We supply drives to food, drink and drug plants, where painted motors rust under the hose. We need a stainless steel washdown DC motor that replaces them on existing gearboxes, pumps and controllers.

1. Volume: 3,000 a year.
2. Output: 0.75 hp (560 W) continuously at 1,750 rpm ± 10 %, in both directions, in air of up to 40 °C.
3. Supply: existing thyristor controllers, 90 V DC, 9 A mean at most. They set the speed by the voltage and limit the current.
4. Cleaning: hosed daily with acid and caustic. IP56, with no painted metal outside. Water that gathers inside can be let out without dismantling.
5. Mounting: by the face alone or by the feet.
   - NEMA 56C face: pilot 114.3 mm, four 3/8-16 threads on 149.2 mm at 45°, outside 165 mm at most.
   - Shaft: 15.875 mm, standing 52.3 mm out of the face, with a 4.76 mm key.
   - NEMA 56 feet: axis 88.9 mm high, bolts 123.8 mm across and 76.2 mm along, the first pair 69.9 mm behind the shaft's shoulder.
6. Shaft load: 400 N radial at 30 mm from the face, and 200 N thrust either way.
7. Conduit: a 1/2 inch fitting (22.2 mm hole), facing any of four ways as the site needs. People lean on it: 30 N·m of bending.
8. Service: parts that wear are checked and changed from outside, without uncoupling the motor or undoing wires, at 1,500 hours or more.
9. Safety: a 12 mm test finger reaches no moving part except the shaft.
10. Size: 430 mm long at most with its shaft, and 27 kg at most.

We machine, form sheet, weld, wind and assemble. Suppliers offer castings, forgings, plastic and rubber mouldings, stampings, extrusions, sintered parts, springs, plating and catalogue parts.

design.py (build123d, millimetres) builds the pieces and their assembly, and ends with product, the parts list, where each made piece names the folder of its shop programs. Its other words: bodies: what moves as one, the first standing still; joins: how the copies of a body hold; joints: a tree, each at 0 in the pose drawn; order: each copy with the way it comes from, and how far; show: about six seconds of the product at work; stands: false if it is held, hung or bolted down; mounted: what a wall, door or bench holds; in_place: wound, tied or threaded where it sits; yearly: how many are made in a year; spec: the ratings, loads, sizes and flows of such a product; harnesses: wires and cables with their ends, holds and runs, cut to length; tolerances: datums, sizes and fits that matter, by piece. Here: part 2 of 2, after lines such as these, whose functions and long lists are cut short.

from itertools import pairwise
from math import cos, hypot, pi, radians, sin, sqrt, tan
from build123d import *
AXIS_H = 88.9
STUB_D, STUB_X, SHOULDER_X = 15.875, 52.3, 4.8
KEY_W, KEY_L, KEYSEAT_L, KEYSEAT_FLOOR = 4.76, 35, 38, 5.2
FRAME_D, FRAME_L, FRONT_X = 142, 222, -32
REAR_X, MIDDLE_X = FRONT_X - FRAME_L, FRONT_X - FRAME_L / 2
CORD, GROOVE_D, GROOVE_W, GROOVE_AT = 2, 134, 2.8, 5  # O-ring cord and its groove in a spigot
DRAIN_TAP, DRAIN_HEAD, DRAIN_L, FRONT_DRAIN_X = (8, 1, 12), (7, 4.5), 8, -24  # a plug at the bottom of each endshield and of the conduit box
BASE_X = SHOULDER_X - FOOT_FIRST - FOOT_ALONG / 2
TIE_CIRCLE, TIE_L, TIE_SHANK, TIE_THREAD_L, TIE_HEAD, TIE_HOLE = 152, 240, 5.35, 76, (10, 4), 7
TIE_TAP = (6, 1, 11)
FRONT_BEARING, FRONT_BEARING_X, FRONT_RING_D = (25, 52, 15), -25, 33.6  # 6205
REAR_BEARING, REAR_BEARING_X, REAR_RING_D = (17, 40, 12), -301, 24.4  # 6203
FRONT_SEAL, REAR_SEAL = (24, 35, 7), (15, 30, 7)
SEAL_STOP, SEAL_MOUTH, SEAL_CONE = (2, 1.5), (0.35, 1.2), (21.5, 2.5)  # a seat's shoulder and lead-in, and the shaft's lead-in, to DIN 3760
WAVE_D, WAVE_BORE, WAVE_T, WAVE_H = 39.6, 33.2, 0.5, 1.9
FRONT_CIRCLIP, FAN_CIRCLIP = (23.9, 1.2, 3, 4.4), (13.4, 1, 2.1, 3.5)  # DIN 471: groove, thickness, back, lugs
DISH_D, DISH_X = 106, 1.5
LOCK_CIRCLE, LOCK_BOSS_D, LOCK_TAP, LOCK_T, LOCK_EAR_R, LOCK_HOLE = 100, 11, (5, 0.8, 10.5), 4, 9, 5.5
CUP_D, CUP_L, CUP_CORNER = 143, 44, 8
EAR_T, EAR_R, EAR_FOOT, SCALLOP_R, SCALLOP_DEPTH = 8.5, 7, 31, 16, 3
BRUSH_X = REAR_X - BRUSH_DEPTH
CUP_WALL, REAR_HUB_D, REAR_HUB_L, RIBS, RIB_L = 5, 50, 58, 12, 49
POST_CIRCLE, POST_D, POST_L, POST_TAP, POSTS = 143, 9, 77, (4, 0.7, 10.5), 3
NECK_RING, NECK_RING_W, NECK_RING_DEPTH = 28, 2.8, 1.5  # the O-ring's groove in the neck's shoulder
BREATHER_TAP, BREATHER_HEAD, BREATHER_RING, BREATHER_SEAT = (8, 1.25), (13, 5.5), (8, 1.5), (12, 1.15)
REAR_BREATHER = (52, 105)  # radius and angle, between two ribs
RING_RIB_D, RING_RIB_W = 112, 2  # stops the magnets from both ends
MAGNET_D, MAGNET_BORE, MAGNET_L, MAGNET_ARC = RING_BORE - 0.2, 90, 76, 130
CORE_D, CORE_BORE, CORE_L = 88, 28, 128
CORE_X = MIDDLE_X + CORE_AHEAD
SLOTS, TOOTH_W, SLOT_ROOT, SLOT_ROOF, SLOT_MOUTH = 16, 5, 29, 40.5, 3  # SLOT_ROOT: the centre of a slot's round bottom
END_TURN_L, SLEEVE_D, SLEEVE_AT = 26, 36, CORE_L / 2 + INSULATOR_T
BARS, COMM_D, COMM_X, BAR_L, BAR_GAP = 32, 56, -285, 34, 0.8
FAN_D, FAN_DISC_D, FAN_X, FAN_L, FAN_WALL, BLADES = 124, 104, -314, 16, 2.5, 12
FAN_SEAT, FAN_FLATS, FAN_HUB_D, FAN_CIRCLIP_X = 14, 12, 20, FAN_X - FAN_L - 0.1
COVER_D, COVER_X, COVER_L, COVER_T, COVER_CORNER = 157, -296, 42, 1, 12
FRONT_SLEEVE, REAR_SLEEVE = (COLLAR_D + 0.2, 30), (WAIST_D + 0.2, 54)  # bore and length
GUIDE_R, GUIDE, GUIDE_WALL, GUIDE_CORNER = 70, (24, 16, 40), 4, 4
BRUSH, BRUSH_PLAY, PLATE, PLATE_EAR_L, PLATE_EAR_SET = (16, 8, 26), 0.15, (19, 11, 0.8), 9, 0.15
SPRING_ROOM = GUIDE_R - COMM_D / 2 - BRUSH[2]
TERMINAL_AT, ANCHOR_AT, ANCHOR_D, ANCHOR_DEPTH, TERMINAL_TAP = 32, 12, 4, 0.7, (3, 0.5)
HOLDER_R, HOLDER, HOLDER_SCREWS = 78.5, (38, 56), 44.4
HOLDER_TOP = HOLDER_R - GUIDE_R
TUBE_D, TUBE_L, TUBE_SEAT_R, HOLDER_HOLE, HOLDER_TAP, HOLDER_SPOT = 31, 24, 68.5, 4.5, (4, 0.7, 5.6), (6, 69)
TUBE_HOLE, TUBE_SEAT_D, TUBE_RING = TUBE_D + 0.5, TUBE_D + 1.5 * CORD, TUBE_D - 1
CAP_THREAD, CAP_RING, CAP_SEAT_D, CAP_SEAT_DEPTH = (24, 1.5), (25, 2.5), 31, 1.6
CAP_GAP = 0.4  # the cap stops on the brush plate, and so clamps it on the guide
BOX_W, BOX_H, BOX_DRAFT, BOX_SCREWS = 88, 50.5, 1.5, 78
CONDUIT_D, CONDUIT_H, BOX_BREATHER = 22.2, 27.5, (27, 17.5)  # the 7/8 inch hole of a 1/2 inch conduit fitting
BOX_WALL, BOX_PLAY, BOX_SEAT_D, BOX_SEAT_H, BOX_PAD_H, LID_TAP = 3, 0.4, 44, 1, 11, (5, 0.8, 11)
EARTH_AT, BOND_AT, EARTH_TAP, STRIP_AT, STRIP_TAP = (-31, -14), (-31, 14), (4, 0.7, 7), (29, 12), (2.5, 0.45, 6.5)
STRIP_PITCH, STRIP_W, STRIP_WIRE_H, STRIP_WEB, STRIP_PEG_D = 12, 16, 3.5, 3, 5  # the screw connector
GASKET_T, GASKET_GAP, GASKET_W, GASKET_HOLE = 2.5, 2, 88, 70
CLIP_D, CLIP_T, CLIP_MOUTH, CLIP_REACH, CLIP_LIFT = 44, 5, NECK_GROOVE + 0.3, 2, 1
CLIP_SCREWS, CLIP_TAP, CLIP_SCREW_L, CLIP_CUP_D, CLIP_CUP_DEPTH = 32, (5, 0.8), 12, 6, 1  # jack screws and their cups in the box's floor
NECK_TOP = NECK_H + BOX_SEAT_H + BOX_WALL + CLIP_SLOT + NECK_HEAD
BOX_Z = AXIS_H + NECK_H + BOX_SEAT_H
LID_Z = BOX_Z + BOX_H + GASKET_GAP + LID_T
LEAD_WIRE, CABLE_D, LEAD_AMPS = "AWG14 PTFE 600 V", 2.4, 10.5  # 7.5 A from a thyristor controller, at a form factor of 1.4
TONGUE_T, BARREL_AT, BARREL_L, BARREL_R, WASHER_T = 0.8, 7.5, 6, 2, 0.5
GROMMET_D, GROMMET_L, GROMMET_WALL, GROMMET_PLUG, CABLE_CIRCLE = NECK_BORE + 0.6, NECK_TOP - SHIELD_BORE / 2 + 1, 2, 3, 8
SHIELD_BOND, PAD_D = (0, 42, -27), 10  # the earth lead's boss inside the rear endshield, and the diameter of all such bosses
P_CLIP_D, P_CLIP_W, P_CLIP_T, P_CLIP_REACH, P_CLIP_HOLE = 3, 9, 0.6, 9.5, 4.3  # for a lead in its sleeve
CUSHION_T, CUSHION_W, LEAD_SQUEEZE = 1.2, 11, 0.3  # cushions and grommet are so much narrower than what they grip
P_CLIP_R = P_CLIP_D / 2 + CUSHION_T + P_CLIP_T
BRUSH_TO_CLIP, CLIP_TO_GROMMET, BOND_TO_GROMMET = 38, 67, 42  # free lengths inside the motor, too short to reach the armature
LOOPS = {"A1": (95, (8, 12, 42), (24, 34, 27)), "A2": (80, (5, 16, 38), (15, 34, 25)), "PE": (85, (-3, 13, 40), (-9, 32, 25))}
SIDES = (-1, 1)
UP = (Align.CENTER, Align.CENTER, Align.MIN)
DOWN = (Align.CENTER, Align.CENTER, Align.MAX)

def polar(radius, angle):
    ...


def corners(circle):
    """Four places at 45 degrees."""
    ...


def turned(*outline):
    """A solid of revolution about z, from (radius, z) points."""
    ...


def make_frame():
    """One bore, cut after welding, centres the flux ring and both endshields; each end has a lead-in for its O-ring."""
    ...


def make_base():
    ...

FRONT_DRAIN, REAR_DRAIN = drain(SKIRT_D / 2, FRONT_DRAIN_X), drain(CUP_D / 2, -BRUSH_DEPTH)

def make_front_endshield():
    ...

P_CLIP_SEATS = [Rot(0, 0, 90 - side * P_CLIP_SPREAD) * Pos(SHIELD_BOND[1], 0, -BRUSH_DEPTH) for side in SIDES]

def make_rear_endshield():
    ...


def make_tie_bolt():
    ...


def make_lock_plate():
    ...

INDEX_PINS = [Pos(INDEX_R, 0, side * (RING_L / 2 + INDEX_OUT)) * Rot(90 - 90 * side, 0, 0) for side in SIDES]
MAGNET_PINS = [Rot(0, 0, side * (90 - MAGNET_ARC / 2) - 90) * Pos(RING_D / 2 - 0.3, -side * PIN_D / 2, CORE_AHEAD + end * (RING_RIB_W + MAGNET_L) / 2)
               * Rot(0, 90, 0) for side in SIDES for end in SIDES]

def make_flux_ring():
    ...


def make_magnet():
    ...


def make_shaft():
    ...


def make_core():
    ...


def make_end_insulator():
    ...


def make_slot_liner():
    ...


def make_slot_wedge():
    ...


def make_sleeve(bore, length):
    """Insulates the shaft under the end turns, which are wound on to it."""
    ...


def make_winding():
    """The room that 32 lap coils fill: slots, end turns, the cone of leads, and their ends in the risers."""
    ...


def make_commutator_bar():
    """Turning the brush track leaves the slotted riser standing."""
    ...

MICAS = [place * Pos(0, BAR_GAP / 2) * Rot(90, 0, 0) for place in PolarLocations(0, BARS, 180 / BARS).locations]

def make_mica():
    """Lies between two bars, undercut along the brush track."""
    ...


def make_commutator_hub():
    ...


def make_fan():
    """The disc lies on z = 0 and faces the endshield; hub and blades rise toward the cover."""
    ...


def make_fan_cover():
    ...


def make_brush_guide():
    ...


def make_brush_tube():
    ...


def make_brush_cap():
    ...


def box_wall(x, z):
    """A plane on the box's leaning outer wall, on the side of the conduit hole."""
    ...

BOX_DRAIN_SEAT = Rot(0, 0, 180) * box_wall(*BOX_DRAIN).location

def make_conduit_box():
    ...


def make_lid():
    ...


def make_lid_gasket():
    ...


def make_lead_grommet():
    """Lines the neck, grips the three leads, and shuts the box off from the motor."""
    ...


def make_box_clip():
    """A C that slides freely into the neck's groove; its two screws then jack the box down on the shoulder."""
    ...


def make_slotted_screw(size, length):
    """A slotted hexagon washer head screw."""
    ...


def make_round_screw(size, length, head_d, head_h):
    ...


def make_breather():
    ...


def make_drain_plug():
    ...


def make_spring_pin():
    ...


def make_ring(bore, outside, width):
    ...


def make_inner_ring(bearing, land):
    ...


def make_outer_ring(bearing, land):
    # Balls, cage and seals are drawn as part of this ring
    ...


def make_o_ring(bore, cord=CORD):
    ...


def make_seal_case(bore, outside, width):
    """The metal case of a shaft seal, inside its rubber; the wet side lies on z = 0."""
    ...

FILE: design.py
def make_seal_lip(bore, outside, width):
    """Dust lip and sprung lip both touch the shaft; the same rubber covers the case's rim and wet side."""
    r, o = bore / 2, outside / 2
    with BuildPart() as lip:
        add(turned((r + 2.2, 0), (o - 0.4, 0), (o, 0.6), (o, width), (o - 0.8, width), (o - 0.8, 0.8), (r + 2.5, 0.8), (r + 2.5, 1.6),
                   (o - 1.6, 1.6), (o - 1.6, 2.4), (r + 2, 2.4), (r + 2.4, width - 1), (r + 1.5, width - 0.4),
                   (r, width - 2), (r + 1.2, 2), (r, 0.8), (r, 0.3), (r + 1.6, 0.6)))
    return lip.part


def make_wave_washer():
    rise = (WAVE_H - WAVE_T) / 2
    rims = [Edge.make_spline([(*polar(d / 2, a), rise + rise * cos(radians(3 * a))) for a in range(0, 360, 10)], periodic=True) for d in (WAVE_BORE, WAVE_D)]
    with BuildPart() as washer:
        extrude(Face.make_surface_from_curves(*rims), amount=WAVE_T, dir=(0, 0, 1))
    return washer.part


def make_circlip(groove, thickness, back, lug):
    r = groove / 2
    with BuildPart() as ring:
        with BuildSketch():
            with Locations((0, 0.2 * back)):
                Circle(r + 0.8 * back)
            Rectangle(2.8 * lug, r + lug, align=(Align.CENTER, Align.MAX))
            Circle(r + lug, mode=Mode.INTERSECT)
            Circle(r, mode=Mode.SUBTRACT)
            Rectangle(lug, 2 * groove, align=(Align.CENTER, Align.MAX), mode=Mode.SUBTRACT)
            with PolarLocations(r + lug / 2, 2, 270 - (spread := 55 * lug / (r + lug / 2)), 4 * spread):
                Circle(0.22 * lug, mode=Mode.SUBTRACT)
        extrude(amount=thickness)
    return ring.part


def make_key():
    with BuildPart() as key:
        with Locations((0, KEYSEAT_FLOOR + KEY_W / 2)):
            Box(KEY_W, KEY_W, KEY_L, align=DOWN)  # tapped into its seat
    return key.part


def make_brush():
    with BuildPart() as carbon:
        with Locations((0, 0, -SPRING_ROOM)):
            Box(*BRUSH[:2], BRUSH[2] + 1, align=DOWN)
        with Locations((0, 0, -GUIDE_R)):
            Cylinder(COMM_D / 2, GUIDE[0], rotation=(0, 90, 0), mode=Mode.SUBTRACT)  # bedded on the commutator
    return carbon.part


def make_brush_plate():
    """Its two sprung ears enter the guide before the cap's thread starts; they keep it from turning, and carry the current."""
    wall = (BRUSH[0] + BRUSH_PLAY) / 2
    ear = [(wall, 0), (wall + PLATE_EAR_SET, 1.5 - PLATE_EAR_L), (wall - 0.3, -PLATE_EAR_L)]
    with BuildPart() as plate:
        with BuildSketch():
            RectangleRounded(*PLATE[:2], 2)
        extrude(amount=PLATE[2])
        with BuildSketch(Plane.XZ):
            Polygon(*[(x - PLATE[2], z) for x, z in ear], *reversed(ear), align=None)
            mirror(about=Plane.YZ)
        extrude(amount=BRUSH[1] / 2, both=True)
        Cylinder(0.9, SPRING_ROOM, align=DOWN)  # the braid
    return plate.part


def make_ring_terminal(size):
    with BuildPart() as terminal:
        with BuildSketch():
            Circle(size)
            Rectangle(BARREL_AT + 0.5, 3.4, align=(Align.MIN, Align.CENTER))
            Circle(size / 2 + 0.15, mode=Mode.SUBTRACT)
        extrude(amount=TONGUE_T)
        with BuildSketch(Plane.YZ.offset(BARREL_AT)):
            with Locations((0, BARREL_R)):
                Circle(BARREL_R)
                Circle(CABLE_D / 2, mode=Mode.SUBTRACT)
        extrude(amount=BARREL_L)
    return terminal.part


P_CLIP_EYE = Pos(P_CLIP_REACH, 0, P_CLIP_R) * Rot(-90, 0, 0)


def make_lead_clip():
    """A P-clip as its screw closes it; the screw stands on z, and the lead runs along y."""
    with BuildPart() as band:
        with BuildSketch():
            Circle(P_CLIP_W / 2)
            Rectangle(P_CLIP_REACH, P_CLIP_W, align=(Align.MIN, Align.CENTER))
            Circle(P_CLIP_HOLE / 2, mode=Mode.SUBTRACT)
        extrude(amount=2 * P_CLIP_T)  # both legs
        with Locations(P_CLIP_EYE):
            Cylinder(P_CLIP_R, P_CLIP_W)
            Hole(P_CLIP_R - P_CLIP_T)
    return band.part


def make_lead_clip_cushion():
    with BuildPart() as cushion:
        Cylinder(P_CLIP_R - P_CLIP_T, CUSHION_W)
        Hole((P_CLIP_D - LEAD_SQUEEZE) / 2)
    return cushion.part


def make_strip_housing():
    with BuildPart() as housing:
        Box(STRIP_PITCH - 2, 6, STRIP_WEB, align=UP)
        Hole(1.35)
        with GridLocations(STRIP_PITCH, 1, 2, 1):
            Box(6.5, STRIP_W, 8, align=UP)
            with GridLocations(1, STRIP_W / 2, 1, 2):
                Cylinder(3, 13, align=UP)
        add(make_strip_contacts(), mode=Mode.SUBTRACT)
        with GridLocations(STRIP_PITCH, 1, 2, 1), Locations((0, 0, STRIP_WIRE_H)):
            Cylinder(1.8, STRIP_W, rotation=(90, 0, 0), mode=Mode.SUBTRACT)
            with GridLocations(1, STRIP_W / 2, 1, 2):
                Cylinder(2, 13, align=UP, mode=Mode.SUBTRACT)
    return housing.part


def make_strip_contacts():
    with BuildPart() as contacts:
        with GridLocations(STRIP_PITCH, 1, 2, 1), Locations((0, 0, STRIP_WIRE_H)):
            Cylinder(2.2, STRIP_W - 3, rotation=(90, 0, 0))
            with GridLocations(1, STRIP_W / 2, 1, 2):
                Cylinder(2, 7, align=UP)  # clamp screws
            Cylinder(1.4, STRIP_W, rotation=(90, 0, 0), mode=Mode.SUBTRACT)
    return contacts.part


# Places in the product

def ahead(x):
    """On the motor's axis, with z toward the drive end and y upward."""
    return Location(Plane((x, 0, AXIS_H), x_dir=(0, 1, 0), z_dir=(1, 0, 0)))


def astern(x):
    """On the motor's axis, with z toward the fan and y upward."""
    return ahead(x) * Rot(0, 180, 0)


def around(count, radius=0, start=0):
    return PolarLocations(radius, count, start).locations


BRUSHES = [Location(Plane((BRUSH_X, side * GUIDE_R, AXIS_H), x_dir=(1, 0, 0), z_dir=(0, side, 0))) for side in SIDES]
TERMINALS = [Location(Plane((BRUSH_X + GUIDE[0] / 2, side * (GUIDE_R - TERMINAL_AT), AXIS_H), x_dir=(0, 0, 1), z_dir=(1, 0, 0))) for side in SIDES]
P_CLIPS = [ahead(REAR_X) * seat for seat in P_CLIP_SEATS]
GROMMET = Pos(BRUSH_X, 0, AXIS_H + NECK_TOP) * Rot(0, 0, 180)
BOX = Pos(BRUSH_X, 0, BOX_Z)
STRIP = BOX * Pos(*STRIP_AT, BOX_PAD_H)
BREATHERS = [BOX * box_wall(*BOX_BREATHER).location, ahead(REAR_X - CUP_L) * Pos(*polar(*REAR_BREATHER)) * Rot(180, 0, 0)]
DRAINS = [*[ahead(x) * seat.offset(1).location for x, seat in ((0, FRONT_DRAIN), (REAR_X, REAR_DRAIN))], BOX * BOX_DRAIN_SEAT * Pos(0, 0, 1)]
BONDS = [ahead(REAR_X) * Pos(SHIELD_BOND) * Rot(0, 0, 90), BOX * Pos(*BOND_AT, BOX_PAD_H) * Rot(0, 0, 45)]
EARTHS = [*[place * Pos(0, 0, TONGUE_T) for place in BONDS], BOX * Pos(*EARTH_AT, BOX_PAD_H)]  # the last is for the supply's earth wire

if __name__ == "__main__":
    magnet, insulator, liner, wedge, bar = make_magnet(), make_end_insulator(), make_slot_liner(), make_slot_wedge(), make_commutator_bar()
    tube, guide, cap, brush, plate = make_brush_tube(), make_brush_guide(), make_brush_cap(), make_brush(), make_brush_plate()
    tie_bolt, breather, frame_ring = make_tie_bolt(), make_breather(), make_o_ring(GROOVE_D)
    lid_screw, holder_screw, cover_screw = make_slotted_screw(5, 12), make_slotted_screw(4, 14), make_slotted_screw(4, 10)
    mica, pin, plug, clip_screw = make_mica(), make_spring_pin(), make_drain_plug(), make_round_screw(CLIP_TAP[0], CLIP_SCREW_L, 8.5, 5)
    assembly = Compound(children=[
        ahead(REAR_X) * make_frame(),  # Frame-1
        Pos(BASE_X, 0, 0) * make_base(),  # Base-1
        ahead(MIDDLE_X) * make_flux_ring(),  # Flux ring-1
        *[ahead(MIDDLE_X) * place * pin for place in INDEX_PINS],  # Index pin
        *[ahead(MIDDLE_X) * place * pin for place in MAGNET_PINS],  # Magnet pin
        *[ahead(CORE_X + x) * pole * magnet for pole in around(2) for x in (RING_RIB_W / 2, -RING_RIB_W / 2 - MAGNET_L)],  # Magnet
        ahead(0) * make_front_endshield(),  # Front endshield-1
        ahead(REAR_X) * make_rear_endshield(),  # Rear endshield-1
        *[ahead(x) * frame_ring for x in (FRONT_X - GROOVE_AT, REAR_X + GROOVE_AT)],  # Frame O-ring
        *[place * plug for place in DRAINS],  # Drain plug
        *[astern(REAR_X - EAR_T) * place * tie_bolt for place in corners(TIE_CIRCLE).locations],  # Tie bolt
        ahead(0) * make_shaft(),  # Shaft-1
        ahead(STUB_X) * make_key(),  # Key-1
        ahead(CORE_X) * make_core(),  # Core-1
        *[ahead(x) * insulator for x in (CORE_X + CORE_L / 2, CORE_X - SLEEVE_AT)],  # End insulator
        ahead(CORE_X + SLEEVE_AT) * make_sleeve(*FRONT_SLEEVE),  # Front sleeve-1
        astern(CORE_X - SLEEVE_AT) * make_sleeve(*REAR_SLEEVE),  # Rear sleeve-1
        *[ahead(CORE_X) * place * liner for place in around(SLOTS)],  # Slot liner
        *[ahead(CORE_X) * place * wedge for place in around(SLOTS)],  # Slot wedge
        ahead(CORE_X) * make_winding(),  # Winding-1
        ahead(COMM_X) * make_commutator_hub(),  # Commutator hub-1
        *[ahead(COMM_X) * place * bar for place in around(BARS)],  # Commutator bar
        *[ahead(COMM_X) * place * mica for place in MICAS],  # Mica
        ahead(FRONT_BEARING_X) * make_inner_ring(FRONT_BEARING, FRONT_RING_D),  # Front bearing inner ring-1
        ahead(FRONT_BEARING_X) * make_outer_ring(FRONT_BEARING, FRONT_RING_D),  # Front bearing outer ring-1
        ahead(REAR_BEARING_X) * make_inner_ring(REAR_BEARING, REAR_RING_D),  # Rear bearing inner ring-1
        ahead(REAR_BEARING_X) * make_outer_ring(REAR_BEARING, REAR_RING_D),  # Rear bearing outer ring-1
        ahead(FRONT_BEARING_X + FRONT_BEARING[2]) * make_circlip(*FRONT_CIRCLIP),  # Bearing circlip-1
        ahead(FRONT_BEARING_X) * make_lock_plate(),  # Lock plate-1
        *[astern(FRONT_BEARING_X - LOCK_T) * place * make_ring(5.3, 10, WASHER_T) for place in around(2, LOCK_CIRCLE / 2)],  # Lock washer
        *[astern(FRONT_BEARING_X - LOCK_T - WASHER_T) * place * make_round_screw(5, 12, 8.5, 5) for place in around(2, LOCK_CIRCLE / 2)],  # Lock screw
        astern(REAR_BEARING_X) * make_wave_washer(),  # Wave washer-1
        astern(DISH_X) * make_seal_case(*FRONT_SEAL),  # Front seal case-1
        astern(DISH_X) * make_seal_lip(*FRONT_SEAL),  # Front seal lip-1
        ahead(REAR_X - REAR_HUB_L + SEAL_STOP[1]) * make_seal_case(*REAR_SEAL),  # Rear seal case-1
        ahead(REAR_X - REAR_HUB_L + SEAL_STOP[1]) * make_seal_lip(*REAR_SEAL),  # Rear seal lip-1
        astern(FAN_X) * make_fan(),  # Fan-1
        astern(FAN_CIRCLIP_X) * make_circlip(*FAN_CIRCLIP),  # Fan circlip-1
        astern(COVER_X) * make_fan_cover(),  # Fan cover-1
        *[astern(REAR_X - POST_L - COVER_T) * place * cover_screw for place in around(POSTS, POST_CIRCLE / 2, 90)],  # Cover screw
        *[place * tube for place in BRUSHES],  # Brush tube
        *[place * guide for place in BRUSHES],  # Brush guide
        *[place * Pos(0, 0, TUBE_SEAT_R - GUIDE_R + CORD / 2) * make_o_ring(TUBE_RING) for place in BRUSHES],  # Tube O-ring
        *[place * Pos(0, side * HOLDER_SCREWS / 2, HOLDER_TOP) * holder_screw for place in BRUSHES for side in SIDES],  # Tube screw
        *[place * brush for place in BRUSHES],  # Brush
        *[place * plate for place in BRUSHES],  # Brush plate
        *[place * Pos(0, 0, -SPRING_ROOM) * make_ring(6.2, 7.4, SPRING_ROOM) for place in BRUSHES],  # Brush spring
        *[place * cap for place in BRUSHES],  # Brush cap
        *[place * Pos(0, 0, HOLDER_TOP + (CAP_GAP - CAP_SEAT_DEPTH) / 2) * make_o_ring(*CAP_RING) for place in BRUSHES],  # Cap O-ring
        *[place * make_ring_terminal(3) for place in TERMINALS],  # Ring terminal
        *[place * Pos(0, 0, TONGUE_T) * make_ring(3.2, 7, WASHER_T) for place in TERMINALS],  # Terminal washer
        *[place * Pos(0, 0, TONGUE_T + WASHER_T) * make_ring(3.2, 7, WASHER_T) for place in TERMINALS],  # Terminal spring washer
        *[place * Pos(0, 0, TONGUE_T + 2 * WASHER_T) * make_round_screw(3, 5, 5.5, 3) for place in TERMINALS],  # Terminal screw
        *[place * make_lead_clip() for place in P_CLIPS],  # Lead clip
        *[place * P_CLIP_EYE * make_lead_clip_cushion() for place in P_CLIPS],  # Lead clip cushion
        *[place * Pos(0, 0, 2 * P_CLIP_T) * cover_screw for place in P_CLIPS],  # Lead clip screw
        GROMMET * make_lead_grommet(),  # Lead grommet-1
        BOX * Pos(0, 0, -BOX_SEAT_H - NECK_RING_DEPTH / 2) * make_o_ring(NECK_RING),  # Neck seal-1
        BOX * make_conduit_box(),  # Conduit box-1
        BOX * Pos(0, 0, BOX_WALL + CLIP_LIFT) * make_box_clip(),  # Box clip-1
        *[BOX * Pos(0, 0, BOX_WALL - CLIP_CUP_DEPTH + CLIP_SCREW_L) * place * clip_screw for place in around(2, CLIP_SCREWS / 2)],  # Clip screw
        STRIP * make_strip_housing(),  # Terminal strip-1
        STRIP * make_strip_contacts(),  # Strip contacts-1
        STRIP * Pos(0, 0, STRIP_WEB) * make_round_screw(2.5, 8, 4.5, 2.5),  # Strip screw-1
        *[place * make_ring_terminal(4) for place in BONDS],  # Earth terminal
        *[place * make_ring(4.3, 9, WASHER_T) for place in EARTHS],  # Earth washer
        *[place * Pos(0, 0, WASHER_T) * make_slotted_screw(4, 6) for place in EARTHS],  # Earth screw
        BOX * Pos(0, 0, BOX_H + (GASKET_GAP - GASKET_T) / 2) * make_lid_gasket(),  # Lid gasket-1
        Pos(BRUSH_X, 0, LID_Z) * make_lid(),  # Lid-1
        *[Pos(BRUSH_X, 0, LID_Z) * place * lid_screw for place in GridLocations(BOX_SCREWS, BOX_SCREWS, 2, 2).locations],  # Lid screw
        *[place * breather for place in BREATHERS],  # Breather
        *[place * Pos(0, 0, BREATHER_SEAT[1] / 2) * make_o_ring(*BREATHER_RING) for place in BREATHERS],  # Breather O-ring
    ])


def made(folder, material, finish, **more):
    return {"folder": folder, "material": material, "finish": finish, **more}


def bought(name, material, finish, **more):
    return {"bought": name, "material": material, "finish": finish, **more}


def thread(size, pitch, length, start=0):
    return [{"male": True, "d": size, "pitch": pitch, "from": [0, 0, -start], "to": [0, 0, -length]}]


def copies(name, count):
    return [f"{name}-{n + 1}" for n in range(count)]


def put(names, way, travel, **more):
    return {"put": [names] if isinstance(names, str) else names, "from": way, "travel": travel, **more}


def ring_end(size, terminal, place, on, **more):
    """A lead's end in the barrel of its ring terminal."""
    mouth = Plane(place * Pos(BARREL_AT + BARREL_L, 0, BARREL_R))
    return {"on": on, "drawn": terminal, "by": f"ring M{size}", "at": list(mouth.origin), "out": list(mouth.x_dir), "row": list(mouth.z_dir), **more}


def grip(by, place):
    return {"by": by, "at": list(place.position), "along": list(Plane(place).z_dir), "after": by}


def in_grommet(hole):
    return grip("Lead grommet-1", GROMMET * around(3, CABLE_CIRCLE / 2)[hole] * Pos(0, 0, (GROMMET_WALL - GROMMET_PLUG) / 2))


def loop(net, end):
    length, *points = LOOPS[net]
    return ["grommet", length, *[list((BOX * Pos(point)).position) for point in points], end]


def brush_lead(n, colour):
    """In a class F glass sleeve from the brush guide to the grommet; it enters the connector from behind, and leaves the conduit's side to the supply."""
    net, pole = f"A{n}", Plane(STRIP * Pos(-SIDES[n - 1] * STRIP_PITCH / 2, STRIP_W / 2, STRIP_WIRE_H))
    return {"name": f"Lead {net}", "after": f"Terminal screw-{n}",
            "ends": {"brush": ring_end(3, f"Ring terminal-{n}", TERMINALS[n - 1], f"Brush guide-{n}"),
                     "connector": {"on": "Strip contacts-1", "by": "ferrule", "at": list(pole.origin), "out": list(pole.y_dir), "fitted_in_place": True}},
            "holds": {"clip": grip(f"Lead clip cushion-{n}", P_CLIPS[n - 1] * P_CLIP_EYE), "grommet": in_grommet(n)},
            "runs": [{"via": ["brush", BRUSH_TO_CLIP, "clip", CLIP_TO_GROMMET, "grommet"], "cover": "white sleeve"}, loop(net, "connector")],
            "wires": [[net, "brush.1", "connector.1", f"{LEAD_WIRE} {colour}", LEAD_AMPS]]}


def earth_lead():
    """Bonds the motor's body to the box, whether the box's clip is tight or not."""
    return {"name": "Earth lead", "after": "Earth screw-1",
            "ends": {"endshield": ring_end(4, "Earth terminal-1", BONDS[0], "Rear endshield-1"),
                     "box": ring_end(4, "Earth terminal-2", BONDS[1], "Conduit box-1", fitted_in_place=True, after="Earth terminal-2")},
            "holds": {"grommet": in_grommet(0)},
            "runs": [["endshield", BOND_TO_GROMMET, "grommet"], loop("PE", "box")],
            "wires": [["PE", "endshield.1", "box.1", f"{LEAD_WIRE} green-yellow"]]}


STAINLESS, BRIGHT = "stainless steel 304", "stainless steel"
BRUSH_UNIT = "motor carbon brush 8 x 16 x 26, 10 A, with braid, eared contact plate and spring (free length 40, 5 N fitted)"
FRONT_SEAL_UNIT, REAR_SEAL_UNIT = ("rotary shaft seal {} x {} x {}, stainless case covered in FKM, double lip".format(*seal) for seal in (FRONT_SEAL, REAR_SEAL))
FRONT_BEARING_UNIT, REAR_BEARING_UNIT = ("deep groove ball bearing {}-2RS C3 sealed, {} x {} x {}, high-temperature grease".format(number, *bearing)
                                         for number, bearing in ((6205, FRONT_BEARING), (6203, REAR_BEARING)))
SPRING_PIN = bought("slotted spring pin ISO 8752 3 x 16, stainless", "stainless spring steel 301", BRIGHT, grams=0.5, flexible=True)
BREATHER_UNIT = "stainless screw-in breather M8 with water-repellent membrane and FKM O-ring"
P_CLIP_UNIT = f"P-clip {P_CLIP_D} mm, band {P_CLIP_W} wide, M4, stainless with an FKM cushion"  # not silicone, whose vapour wears the brushes
M4_SCREW = bought("slotted hex washer head screw M4 x 10, stainless A2, locking patch", STAINLESS, BRIGHT, grams=1.9, threads=thread(4, 0.7, 10))
STRIP_UNIT = "two-pole screw connector, 12 mm pitch, 300 V, 20 A"
FRONT, BACK, TOP, BOTTOM = [1, 0, 0], [-1, 0, 0], [0, 0, 1], [0, 0, -1]
LINERS, WEDGES, COMM_BARS, MAGNETS = copies("Slot liner", SLOTS), copies("Slot wedge", SLOTS), copies("Commutator bar", BARS), copies("Magnet", 4)
SEGMENTS = COMM_BARS + copies("Mica", BARS)
FRONT_SEAT, REAR_SEAT = ([bore / 2, 0, x + width / 2] for (bore, _, width), x in ((FRONT_BEARING, FRONT_BEARING_X), (REAR_BEARING, REAR_BEARING_X)))

product = {
    "name": "Stainless washdown permanent-magnet DC motor, 90 V 560 W, NEMA 56C",
    "yearly": 3000,
    "pieces": {
        "Frame": made("frame", STAINLESS, BRIGHT),
        "Base": made("base", STAINLESS, BRIGHT),
        "Flux ring": made("flux_ring", "mild steel S235", "zinc steel"),
        "Magnet": made("magnet", "ceramic ferrite magnet", "dark grey ceramic"),
        "Front endshield": made("front_endshield", STAINLESS, BRIGHT),
        "Rear endshield": made("rear_endshield", STAINLESS, BRIGHT),
        "Tie bolt": made("tie_bolt", STAINLESS, BRIGHT, threads=thread(*TIE_TAP[:2], TIE_L, TIE_L - TIE_THREAD_L)),
        "Shaft": made("shaft", "stainless steel 303", BRIGHT),
        "Core": made("core", "electrical steel M400-50A", "steel"),
        "End insulator": made("end_insulator", "aramid paper", "#efe6cc plastic"),
        "Slot liner": made("slot_liner", "aramid paper", "#efe6cc plastic"),
        "Slot wedge": made("slot_wedge", "pultruded GRP", "#9a3b2c plastic"),
        "Front sleeve": made("front_sleeve", "filament-wound GRP", "#c9c58a plastic"),
        "Rear sleeve": made("rear_sleeve", "filament-wound GRP", "#c9c58a plastic"),
        "Winding": made("winding", "copper winding", "copper"),
        "Commutator hub": made("commutator_hub", "bakelite", "#3a2a20 plastic"),
        "Commutator bar": made("commutator_bar", "copper ETP", "copper"),
        "Mica": made("mica", "mica sheet", "#b9b4a6 plastic"),
        "Lock plate": made("lock_plate", "mild steel S235", "zinc steel"),
        "Fan": made("fan", "PP-GF30", "black plastic"),
        "Fan cover": made("fan_cover", STAINLESS, BRIGHT),
        "Brush tube": made("brush_tube", "bakelite", "black plastic",
                           threads=[{"male": False, "d": CAP_THREAD[0], "pitch": CAP_THREAD[1], "from": [0, 0, HOLDER_TOP - CAP_SEAT_DEPTH], "to": [0, 0, 0]}]),
        "Brush guide": made("brush_guide", "brass C360", "brass"),
        "Brush cap": made("brush_cap", "bakelite", "black plastic", threads=thread(*CAP_THREAD, -PLATE[2], -HOLDER_TOP)),
        "Conduit box": made("conduit_box", STAINLESS, BRIGHT),
        "Box clip": made("box_clip", STAINLESS, BRIGHT),
        "Lead grommet": made("lead_grommet", "rubber FKM", "black rubber"),
        "Lid gasket": made("lid_gasket", "rubber FKM", "black rubber"),
        "Lid": made("lid", STAINLESS, BRIGHT),
        "Front bearing inner ring": bought(FRONT_BEARING_UNIT, "bearing steel 100Cr6", "bright steel", grams=38),
        "Front bearing outer ring": bought(FRONT_BEARING_UNIT, "bearing steel 100Cr6", "bright steel", grams=90),
        "Rear bearing inner ring": bought(REAR_BEARING_UNIT, "bearing steel 100Cr6", "bright steel", grams=18),
        "Rear bearing outer ring": bought(REAR_BEARING_UNIT, "bearing steel 100Cr6", "bright steel", grams=47),
        "Wave washer": bought("wave spring washer for bearing 6203, 39.6 x 33.2 x 0.5, free height 3.2, 70 N fitted", "spring steel", "bright steel", grams=1.4, flexible=True),
        "Bearing circlip": bought("shaft circlip DIN 471 25 x 1.2, groove 23.9 x 1.3", "spring steel", "blackened steel", grams=1.9, flexible=True),
        "Fan circlip": bought("stainless shaft circlip DIN 471 14 x 1, groove 13.4 x 1.1", "stainless spring steel 301", BRIGHT, grams=0.7, flexible=True),
        "Front seal case": bought(FRONT_SEAL_UNIT, STAINLESS, BRIGHT, grams=5),
        "Front seal lip": bought(FRONT_SEAL_UNIT, "rubber FKM", "black rubber", grams=4),
        "Rear seal case": bought(REAR_SEAL_UNIT, STAINLESS, BRIGHT, grams=5),
        "Rear seal lip": bought(REAR_SEAL_UNIT, "rubber FKM", "black rubber", grams=3.5),
        "Frame O-ring": bought("O-ring 131 x 2, FKM", "rubber FKM", "black rubber", grams=2.5),
        "Tube O-ring": bought("O-ring 30 x 2, FKM", "rubber FKM", "black rubber", grams=0.6),
        "Cap O-ring": bought("O-ring 25 x 2.5, FKM", "rubber FKM", "black rubber", grams=0.8),
        "Neck seal": bought("O-ring 28 x 2, FKM", "rubber FKM", "black rubber", grams=0.6),
        "Index pin": SPRING_PIN,
        "Magnet pin": SPRING_PIN,
        "Drain plug": bought("hexagon head taper plug DIN 909 M8 x 1, stainless A2, with thread sealant", STAINLESS, BRIGHT, grams=4.5,
                             threads=[{**thread(*DRAIN_TAP[:2], DRAIN_L)[0], "taper": "1:16"}]),
        "Clip screw": bought("ISO4762 M5x12 A2, locking patch", STAINLESS, BRIGHT),
        "Key": bought("square key 3/16 x 1 3/8 inch, stainless", STAINLESS, BRIGHT, grams=6),
        "Brush": bought(BRUSH_UNIT, "carbon graphite", "black", grams=5.5),
        "Brush plate": bought(BRUSH_UNIT, "brass", "brass", grams=2.4, flexible=True),
        "Brush spring": bought(BRUSH_UNIT, "spring steel", "steel", grams=0.6, flexible=True),
        "Ring terminal": bought("bare crimp ring terminal M3, 1.5-2.5 mm2", "copper, tinned", "tin", grams=0.7),
        "Terminal washer": {"bought": "ISO7089 M3"},
        "Terminal spring washer": {"bought": "DIN137 M3"},
        "Terminal screw": {"bought": "ISO4762 M3x5"},
        "Earth terminal": bought("bare crimp ring terminal M4, 1.5-2.5 mm2", "copper, tinned", "tin", grams=0.8),
        "Earth washer": bought("DIN137 M4", STAINLESS, BRIGHT),
        "Lead clip": bought(P_CLIP_UNIT, STAINLESS, BRIGHT, grams=1.5),
        "Lead clip cushion": bought(P_CLIP_UNIT, "rubber FKM", "black rubber", grams=0.3),
        "Lead clip screw": M4_SCREW,
        "Terminal strip": bought(STRIP_UNIT, "pa6", "white plastic", grams=2),
        "Strip contacts": bought(STRIP_UNIT, "brass", "brass", grams=3),
        "Strip screw": {"bought": "ISO4762 M2.5x8"},
        "Lock washer": {"bought": "DIN137 M5"},
        "Lock screw": {"bought": "ISO4762 M5x12"},

        "Lid screw": bought("slotted hex washer head screw M5 x 12, stainless A2, locking patch", STAINLESS, BRIGHT, grams=3.6, threads=thread(5, 0.8, 12)),
        "Tube screw": bought("slotted hex washer head screw M4 x 14, stainless A2, locking patch", STAINLESS, BRIGHT, grams=2.2, threads=thread(4, 0.7, 14)),
        "Cover screw": M4_SCREW,
        "Earth screw": bought("slotted hex washer head earth screw M4 x 6, stainless A2", STAINLESS, "green paint", grams=1.5, threads=thread(4, 0.7, 6)),
        "Breather": bought(BREATHER_UNIT, STAINLESS, BRIGHT, grams=7, threads=thread(*BREATHER_TAP, 6)),
        "Breather O-ring": bought(BREATHER_UNIT, "rubber FKM", "black rubber", grams=0.1),
    },
    # The bearing seats are ground to k5 and k6: the stainless shaft grows into the inner rings as it warms, and C3 leaves them play
    "tolerances": {"Shaft": {"features": [{"at": FRONT_SEAT, "size": [-0.008, 0.001]}, {"at": REAR_SEAT, "size": [-0.009, 0.002]}]}},
    "bodies": {
        # The brushes are drawn new and still; their springs feed them 12 further as they wear
        "stator": ["Frame-1"],
        "armature": ["Shaft-1", "Key-1", "Core-1", *copies("End insulator", 2), *LINERS, *WEDGES, "Front sleeve-1", "Rear sleeve-1", "Winding-1",
                     "Commutator hub-1", *SEGMENTS, "Front bearing inner ring-1", "Rear bearing inner ring-1", "Bearing circlip-1", "Fan-1", "Fan circlip-1"],
    },
    "joins": [
        ["Base-1", "Frame-1", "weld"],  # a TIG fillet along each side of the saddle, whose bead isn't drawn
        ["Flux ring-1", "Frame-1", "glue"], *[[magnet, "Flux ring-1", "glue"] for magnet in MAGNETS],  # heat-cured epoxy; the magnets are magnetised after it
        *[[pin, "Flux ring-1", "press"] for pin in copies("Index pin", 2) + copies("Magnet pin", 4)],
        ["Key-1", "Shaft-1", "press"],  # only snug between the keyseat's flanks; in use the driven hub keeps it in
        ["Core-1", "Shaft-1", "press"], ["Commutator hub-1", "Shaft-1", "press"], ["Fan-1", "Shaft-1", "press"],
        ["Front bearing inner ring-1", "Shaft-1", "press"], ["Rear bearing inner ring-1", "Shaft-1", "press"],
        *[["Commutator hub-1", segment, "overmould"] for segment in SEGMENTS],
        *[["Winding-1", bar, "weld"] for bar in COMM_BARS],
        *[[piece, "Core-1", "glue"] for piece in LINERS + WEDGES + copies("End insulator", 2)],
        *[["Winding-1", liner, "glue"] for liner in LINERS], ["Front sleeve-1", "Shaft-1", "glue"], ["Rear sleeve-1", "Shaft-1", "glue"],
        ["Front seal lip-1", "Front endshield-1", "press"], ["Rear seal lip-1", "Rear endshield-1", "press"],  # the rubber round the cases comes 0.2 oversize
        ["Lead grommet-1", "Rear endshield-1", "press"],
        *[[f"Brush tube-{n}", f"Brush guide-{n}", "overmould"] for n in (1, 2)],
        ["Bearing circlip-1", "Shaft-1", "snap"], ["Fan circlip-1", "Shaft-1", "snap"],
    ],
    "joints": [{"name": "shaft", "type": "hinge", "on": "stator", "moves": "armature", "at": [0, 0, AXIS_H], "axis": FRONT}],
    # The supply's two wires and its earth are the installer's, and come in by the conduit hole
    "harnesses": [brush_lead(1, "red"), brush_lead(2, "black"), earth_lead()],
    "order": [
        {"group": "yoke", "steps": [
            {"put": ["Flux ring-1"]}, put("Index pin-1", BACK, 20), put("Index pin-2", FRONT, 20),
            *[put(f"Magnet pin-{n}", list(Plane(ahead(0) * place).z_dir), 20) for n, place in enumerate(MAGNET_PINS, 1)]]},
        # The frame is bored after the base is welded on; a jig holds the ring midway, its index pins level with the axis, while the glue cures
        {"group": "field", "steps": [
            {"put": ["Frame-1"]}, put("Base-1", BOTTOM, 40), put("@yoke", BACK, 225),
            put(MAGNETS[0::2], FRONT, 130), put(MAGNETS[1::2], BACK, 145)]},
        {"group": "commutator", "steps": [{"put": COMM_BARS}, put(copies("Mica", BARS), FRONT, 40), put("Commutator hub-1", BACK, 40)]},
        {"group": "front end", "steps": [
            {"put": ["Front endshield-1"]}, put(["Front seal case-1", "Front seal lip-1"], FRONT, 15), put("Frame O-ring-1", BACK, 15),
            put("Drain plug-1", BOTTOM, 10)]},
        *[{"group": f"holder {n}", "steps": [
            {"put": [f"Brush guide-{n}"]}, put(f"Brush tube-{n}", [0, side, 0], 30)]}
          for n, side in enumerate(SIDES, 1)],
        {"group": "rear end", "steps": [
            {"put": ["Rear endshield-1"]}, put(["Rear seal case-1", "Rear seal lip-1"], FRONT, 75), put("Drain plug-2", BOTTOM, 10),
            put("Frame O-ring-2", FRONT, 15), put(["Breather-2", "Breather O-ring-2"], BACK, 15),
            *[step for n, side in enumerate(SIDES, 1) for step in (
                put(f"Tube O-ring-{n}", [0, side, 0], 15), put(f"@holder {n}", [0, side, 0], 50),
                put([f"Tube screw-{2 * n - 1}", f"Tube screw-{2 * n}"], [0, side, 0], 20))],
            # The rings come crimped on their leads; the far ends stay bare until the grommet has been slid down over them
            *[put(f"Earth {name}-1", FRONT, 40) for name in ("terminal", "washer", "screw")],
            *[step for n in (1, 2) for step in (
                *[put(f"{name}-{n}", FRONT, 30) for name in ("Ring terminal", "Terminal washer", "Terminal spring washer", "Terminal screw")],
                put([f"Lead clip-{n}", f"Lead clip cushion-{n}"], FRONT, 40), put(f"Lead clip screw-{n}", FRONT, 45))],
            put("Lead grommet-1", TOP, 40), put("Wave washer-1", FRONT, 65)]},
        {"put": ["Shaft-1"]}, put("Core-1", BACK, 275), put("End insulator-1", FRONT, 140), put("End insulator-2", BACK, 145),
        put("Front sleeve-1", FRONT, 135), put("Rear sleeve-1", BACK, 145), put(LINERS, FRONT, 140), put(["@commutator"], BACK, 90),
        # After the varnish is baked, the brush track is turned true to the shaft, its gaps are brushed out, and the armature is balanced
        {"put": ["Winding-1"], "in_place": "wound"}, put(WEDGES, FRONT, 170),
        put("Lock plate-1", FRONT, 90), put(["Front bearing inner ring-1", "Front bearing outer ring-1"], FRONT, 85),
        put("Bearing circlip-1", FRONT, 70), put(["Rear bearing inner ring-1", "Rear bearing outer ring-1"], BACK, 50),
        put("@front end", FRONT, 100), put(copies("Lock washer", 2), BACK, 10), put(copies("Lock screw", 2), BACK, 20),
        # The index pins enter the spigots' notches: they set the brushes to neutral, and the C face square to the feet
        put("@field", BACK, 310), put("@rear end", BACK, 95), put(copies("Tie bolt", 4), BACK, 245),
        *[step for n, side in enumerate(SIDES, 1) for step in (
            put([f"Brush-{n}", f"Brush spring-{n}", f"Brush plate-{n}"], [0, side, 0], 60),
            put(f"Cap O-ring-{n}", [0, side, 0], 10), put(f"Brush cap-{n}", [0, side, 0], 15))],
        put("Fan-1", BACK, 30), put("Fan circlip-1", BACK, 10), put("Fan cover-1", BACK, 45), put(copies("Cover screw", POSTS), BACK, 20),
        put("Neck seal-1", TOP, 20), put("Conduit box-1", TOP, 20),
        {"put": ["Box clip-1"], "path": [[0, -14, 0], [0, 0, 55]]}, put(copies("Clip screw", 2), TOP, 55),
        # The leads' ferrules are clamped in the connector while it is held above the box
        put(["Terminal strip-1", "Strip contacts-1"], TOP, 45), put("Strip screw-1", TOP, 50),
        put("Earth terminal-2", TOP, 45), *[put(copies(name, 3)[1:], TOP, 50) for name in ("Earth washer", "Earth screw")],
        put(["Breather-1", "Breather O-ring-1"], list(box_wall(*BOX_BREATHER).z_dir), 15),
        put("Drain plug-3", list(Plane(BOX_DRAIN_SEAT).z_dir), 10),
        put("Lid gasket-1", TOP, 10), put("Lid-1", TOP, 10), put(copies("Lid screw", 4), TOP, 15), put("Key-1", TOP, 10),
    ],
    "show": [{"move": {"shaft": 1080}, "seconds": 3.5, "steady": True}, {"move": {"shaft": 360}, "seconds": 2.5, "steady": True}],
    "stands": False,
    "mounted": ["Base-1"],
    # Watts are the input. Fuse and current limit lie in the controller that feeds it; IP56 holds once the installer's conduit fitting is in
    "spec": {"volts": 90, "watts": 675, "ip": 56, "size": [390, 165, 233], "grams": 24700,
             "mates": [["Front endshield-1", "NEMA 56C motor", [0, 0, AXIS_H], FRONT]],
             "loads": [{"joint": "shaft", "newton_metres": 3.05}, {"on": "Shaft-1", "newtons": 400, "way": [0, 0, -1], "at": [30, 0, AXIS_H]}]},
}
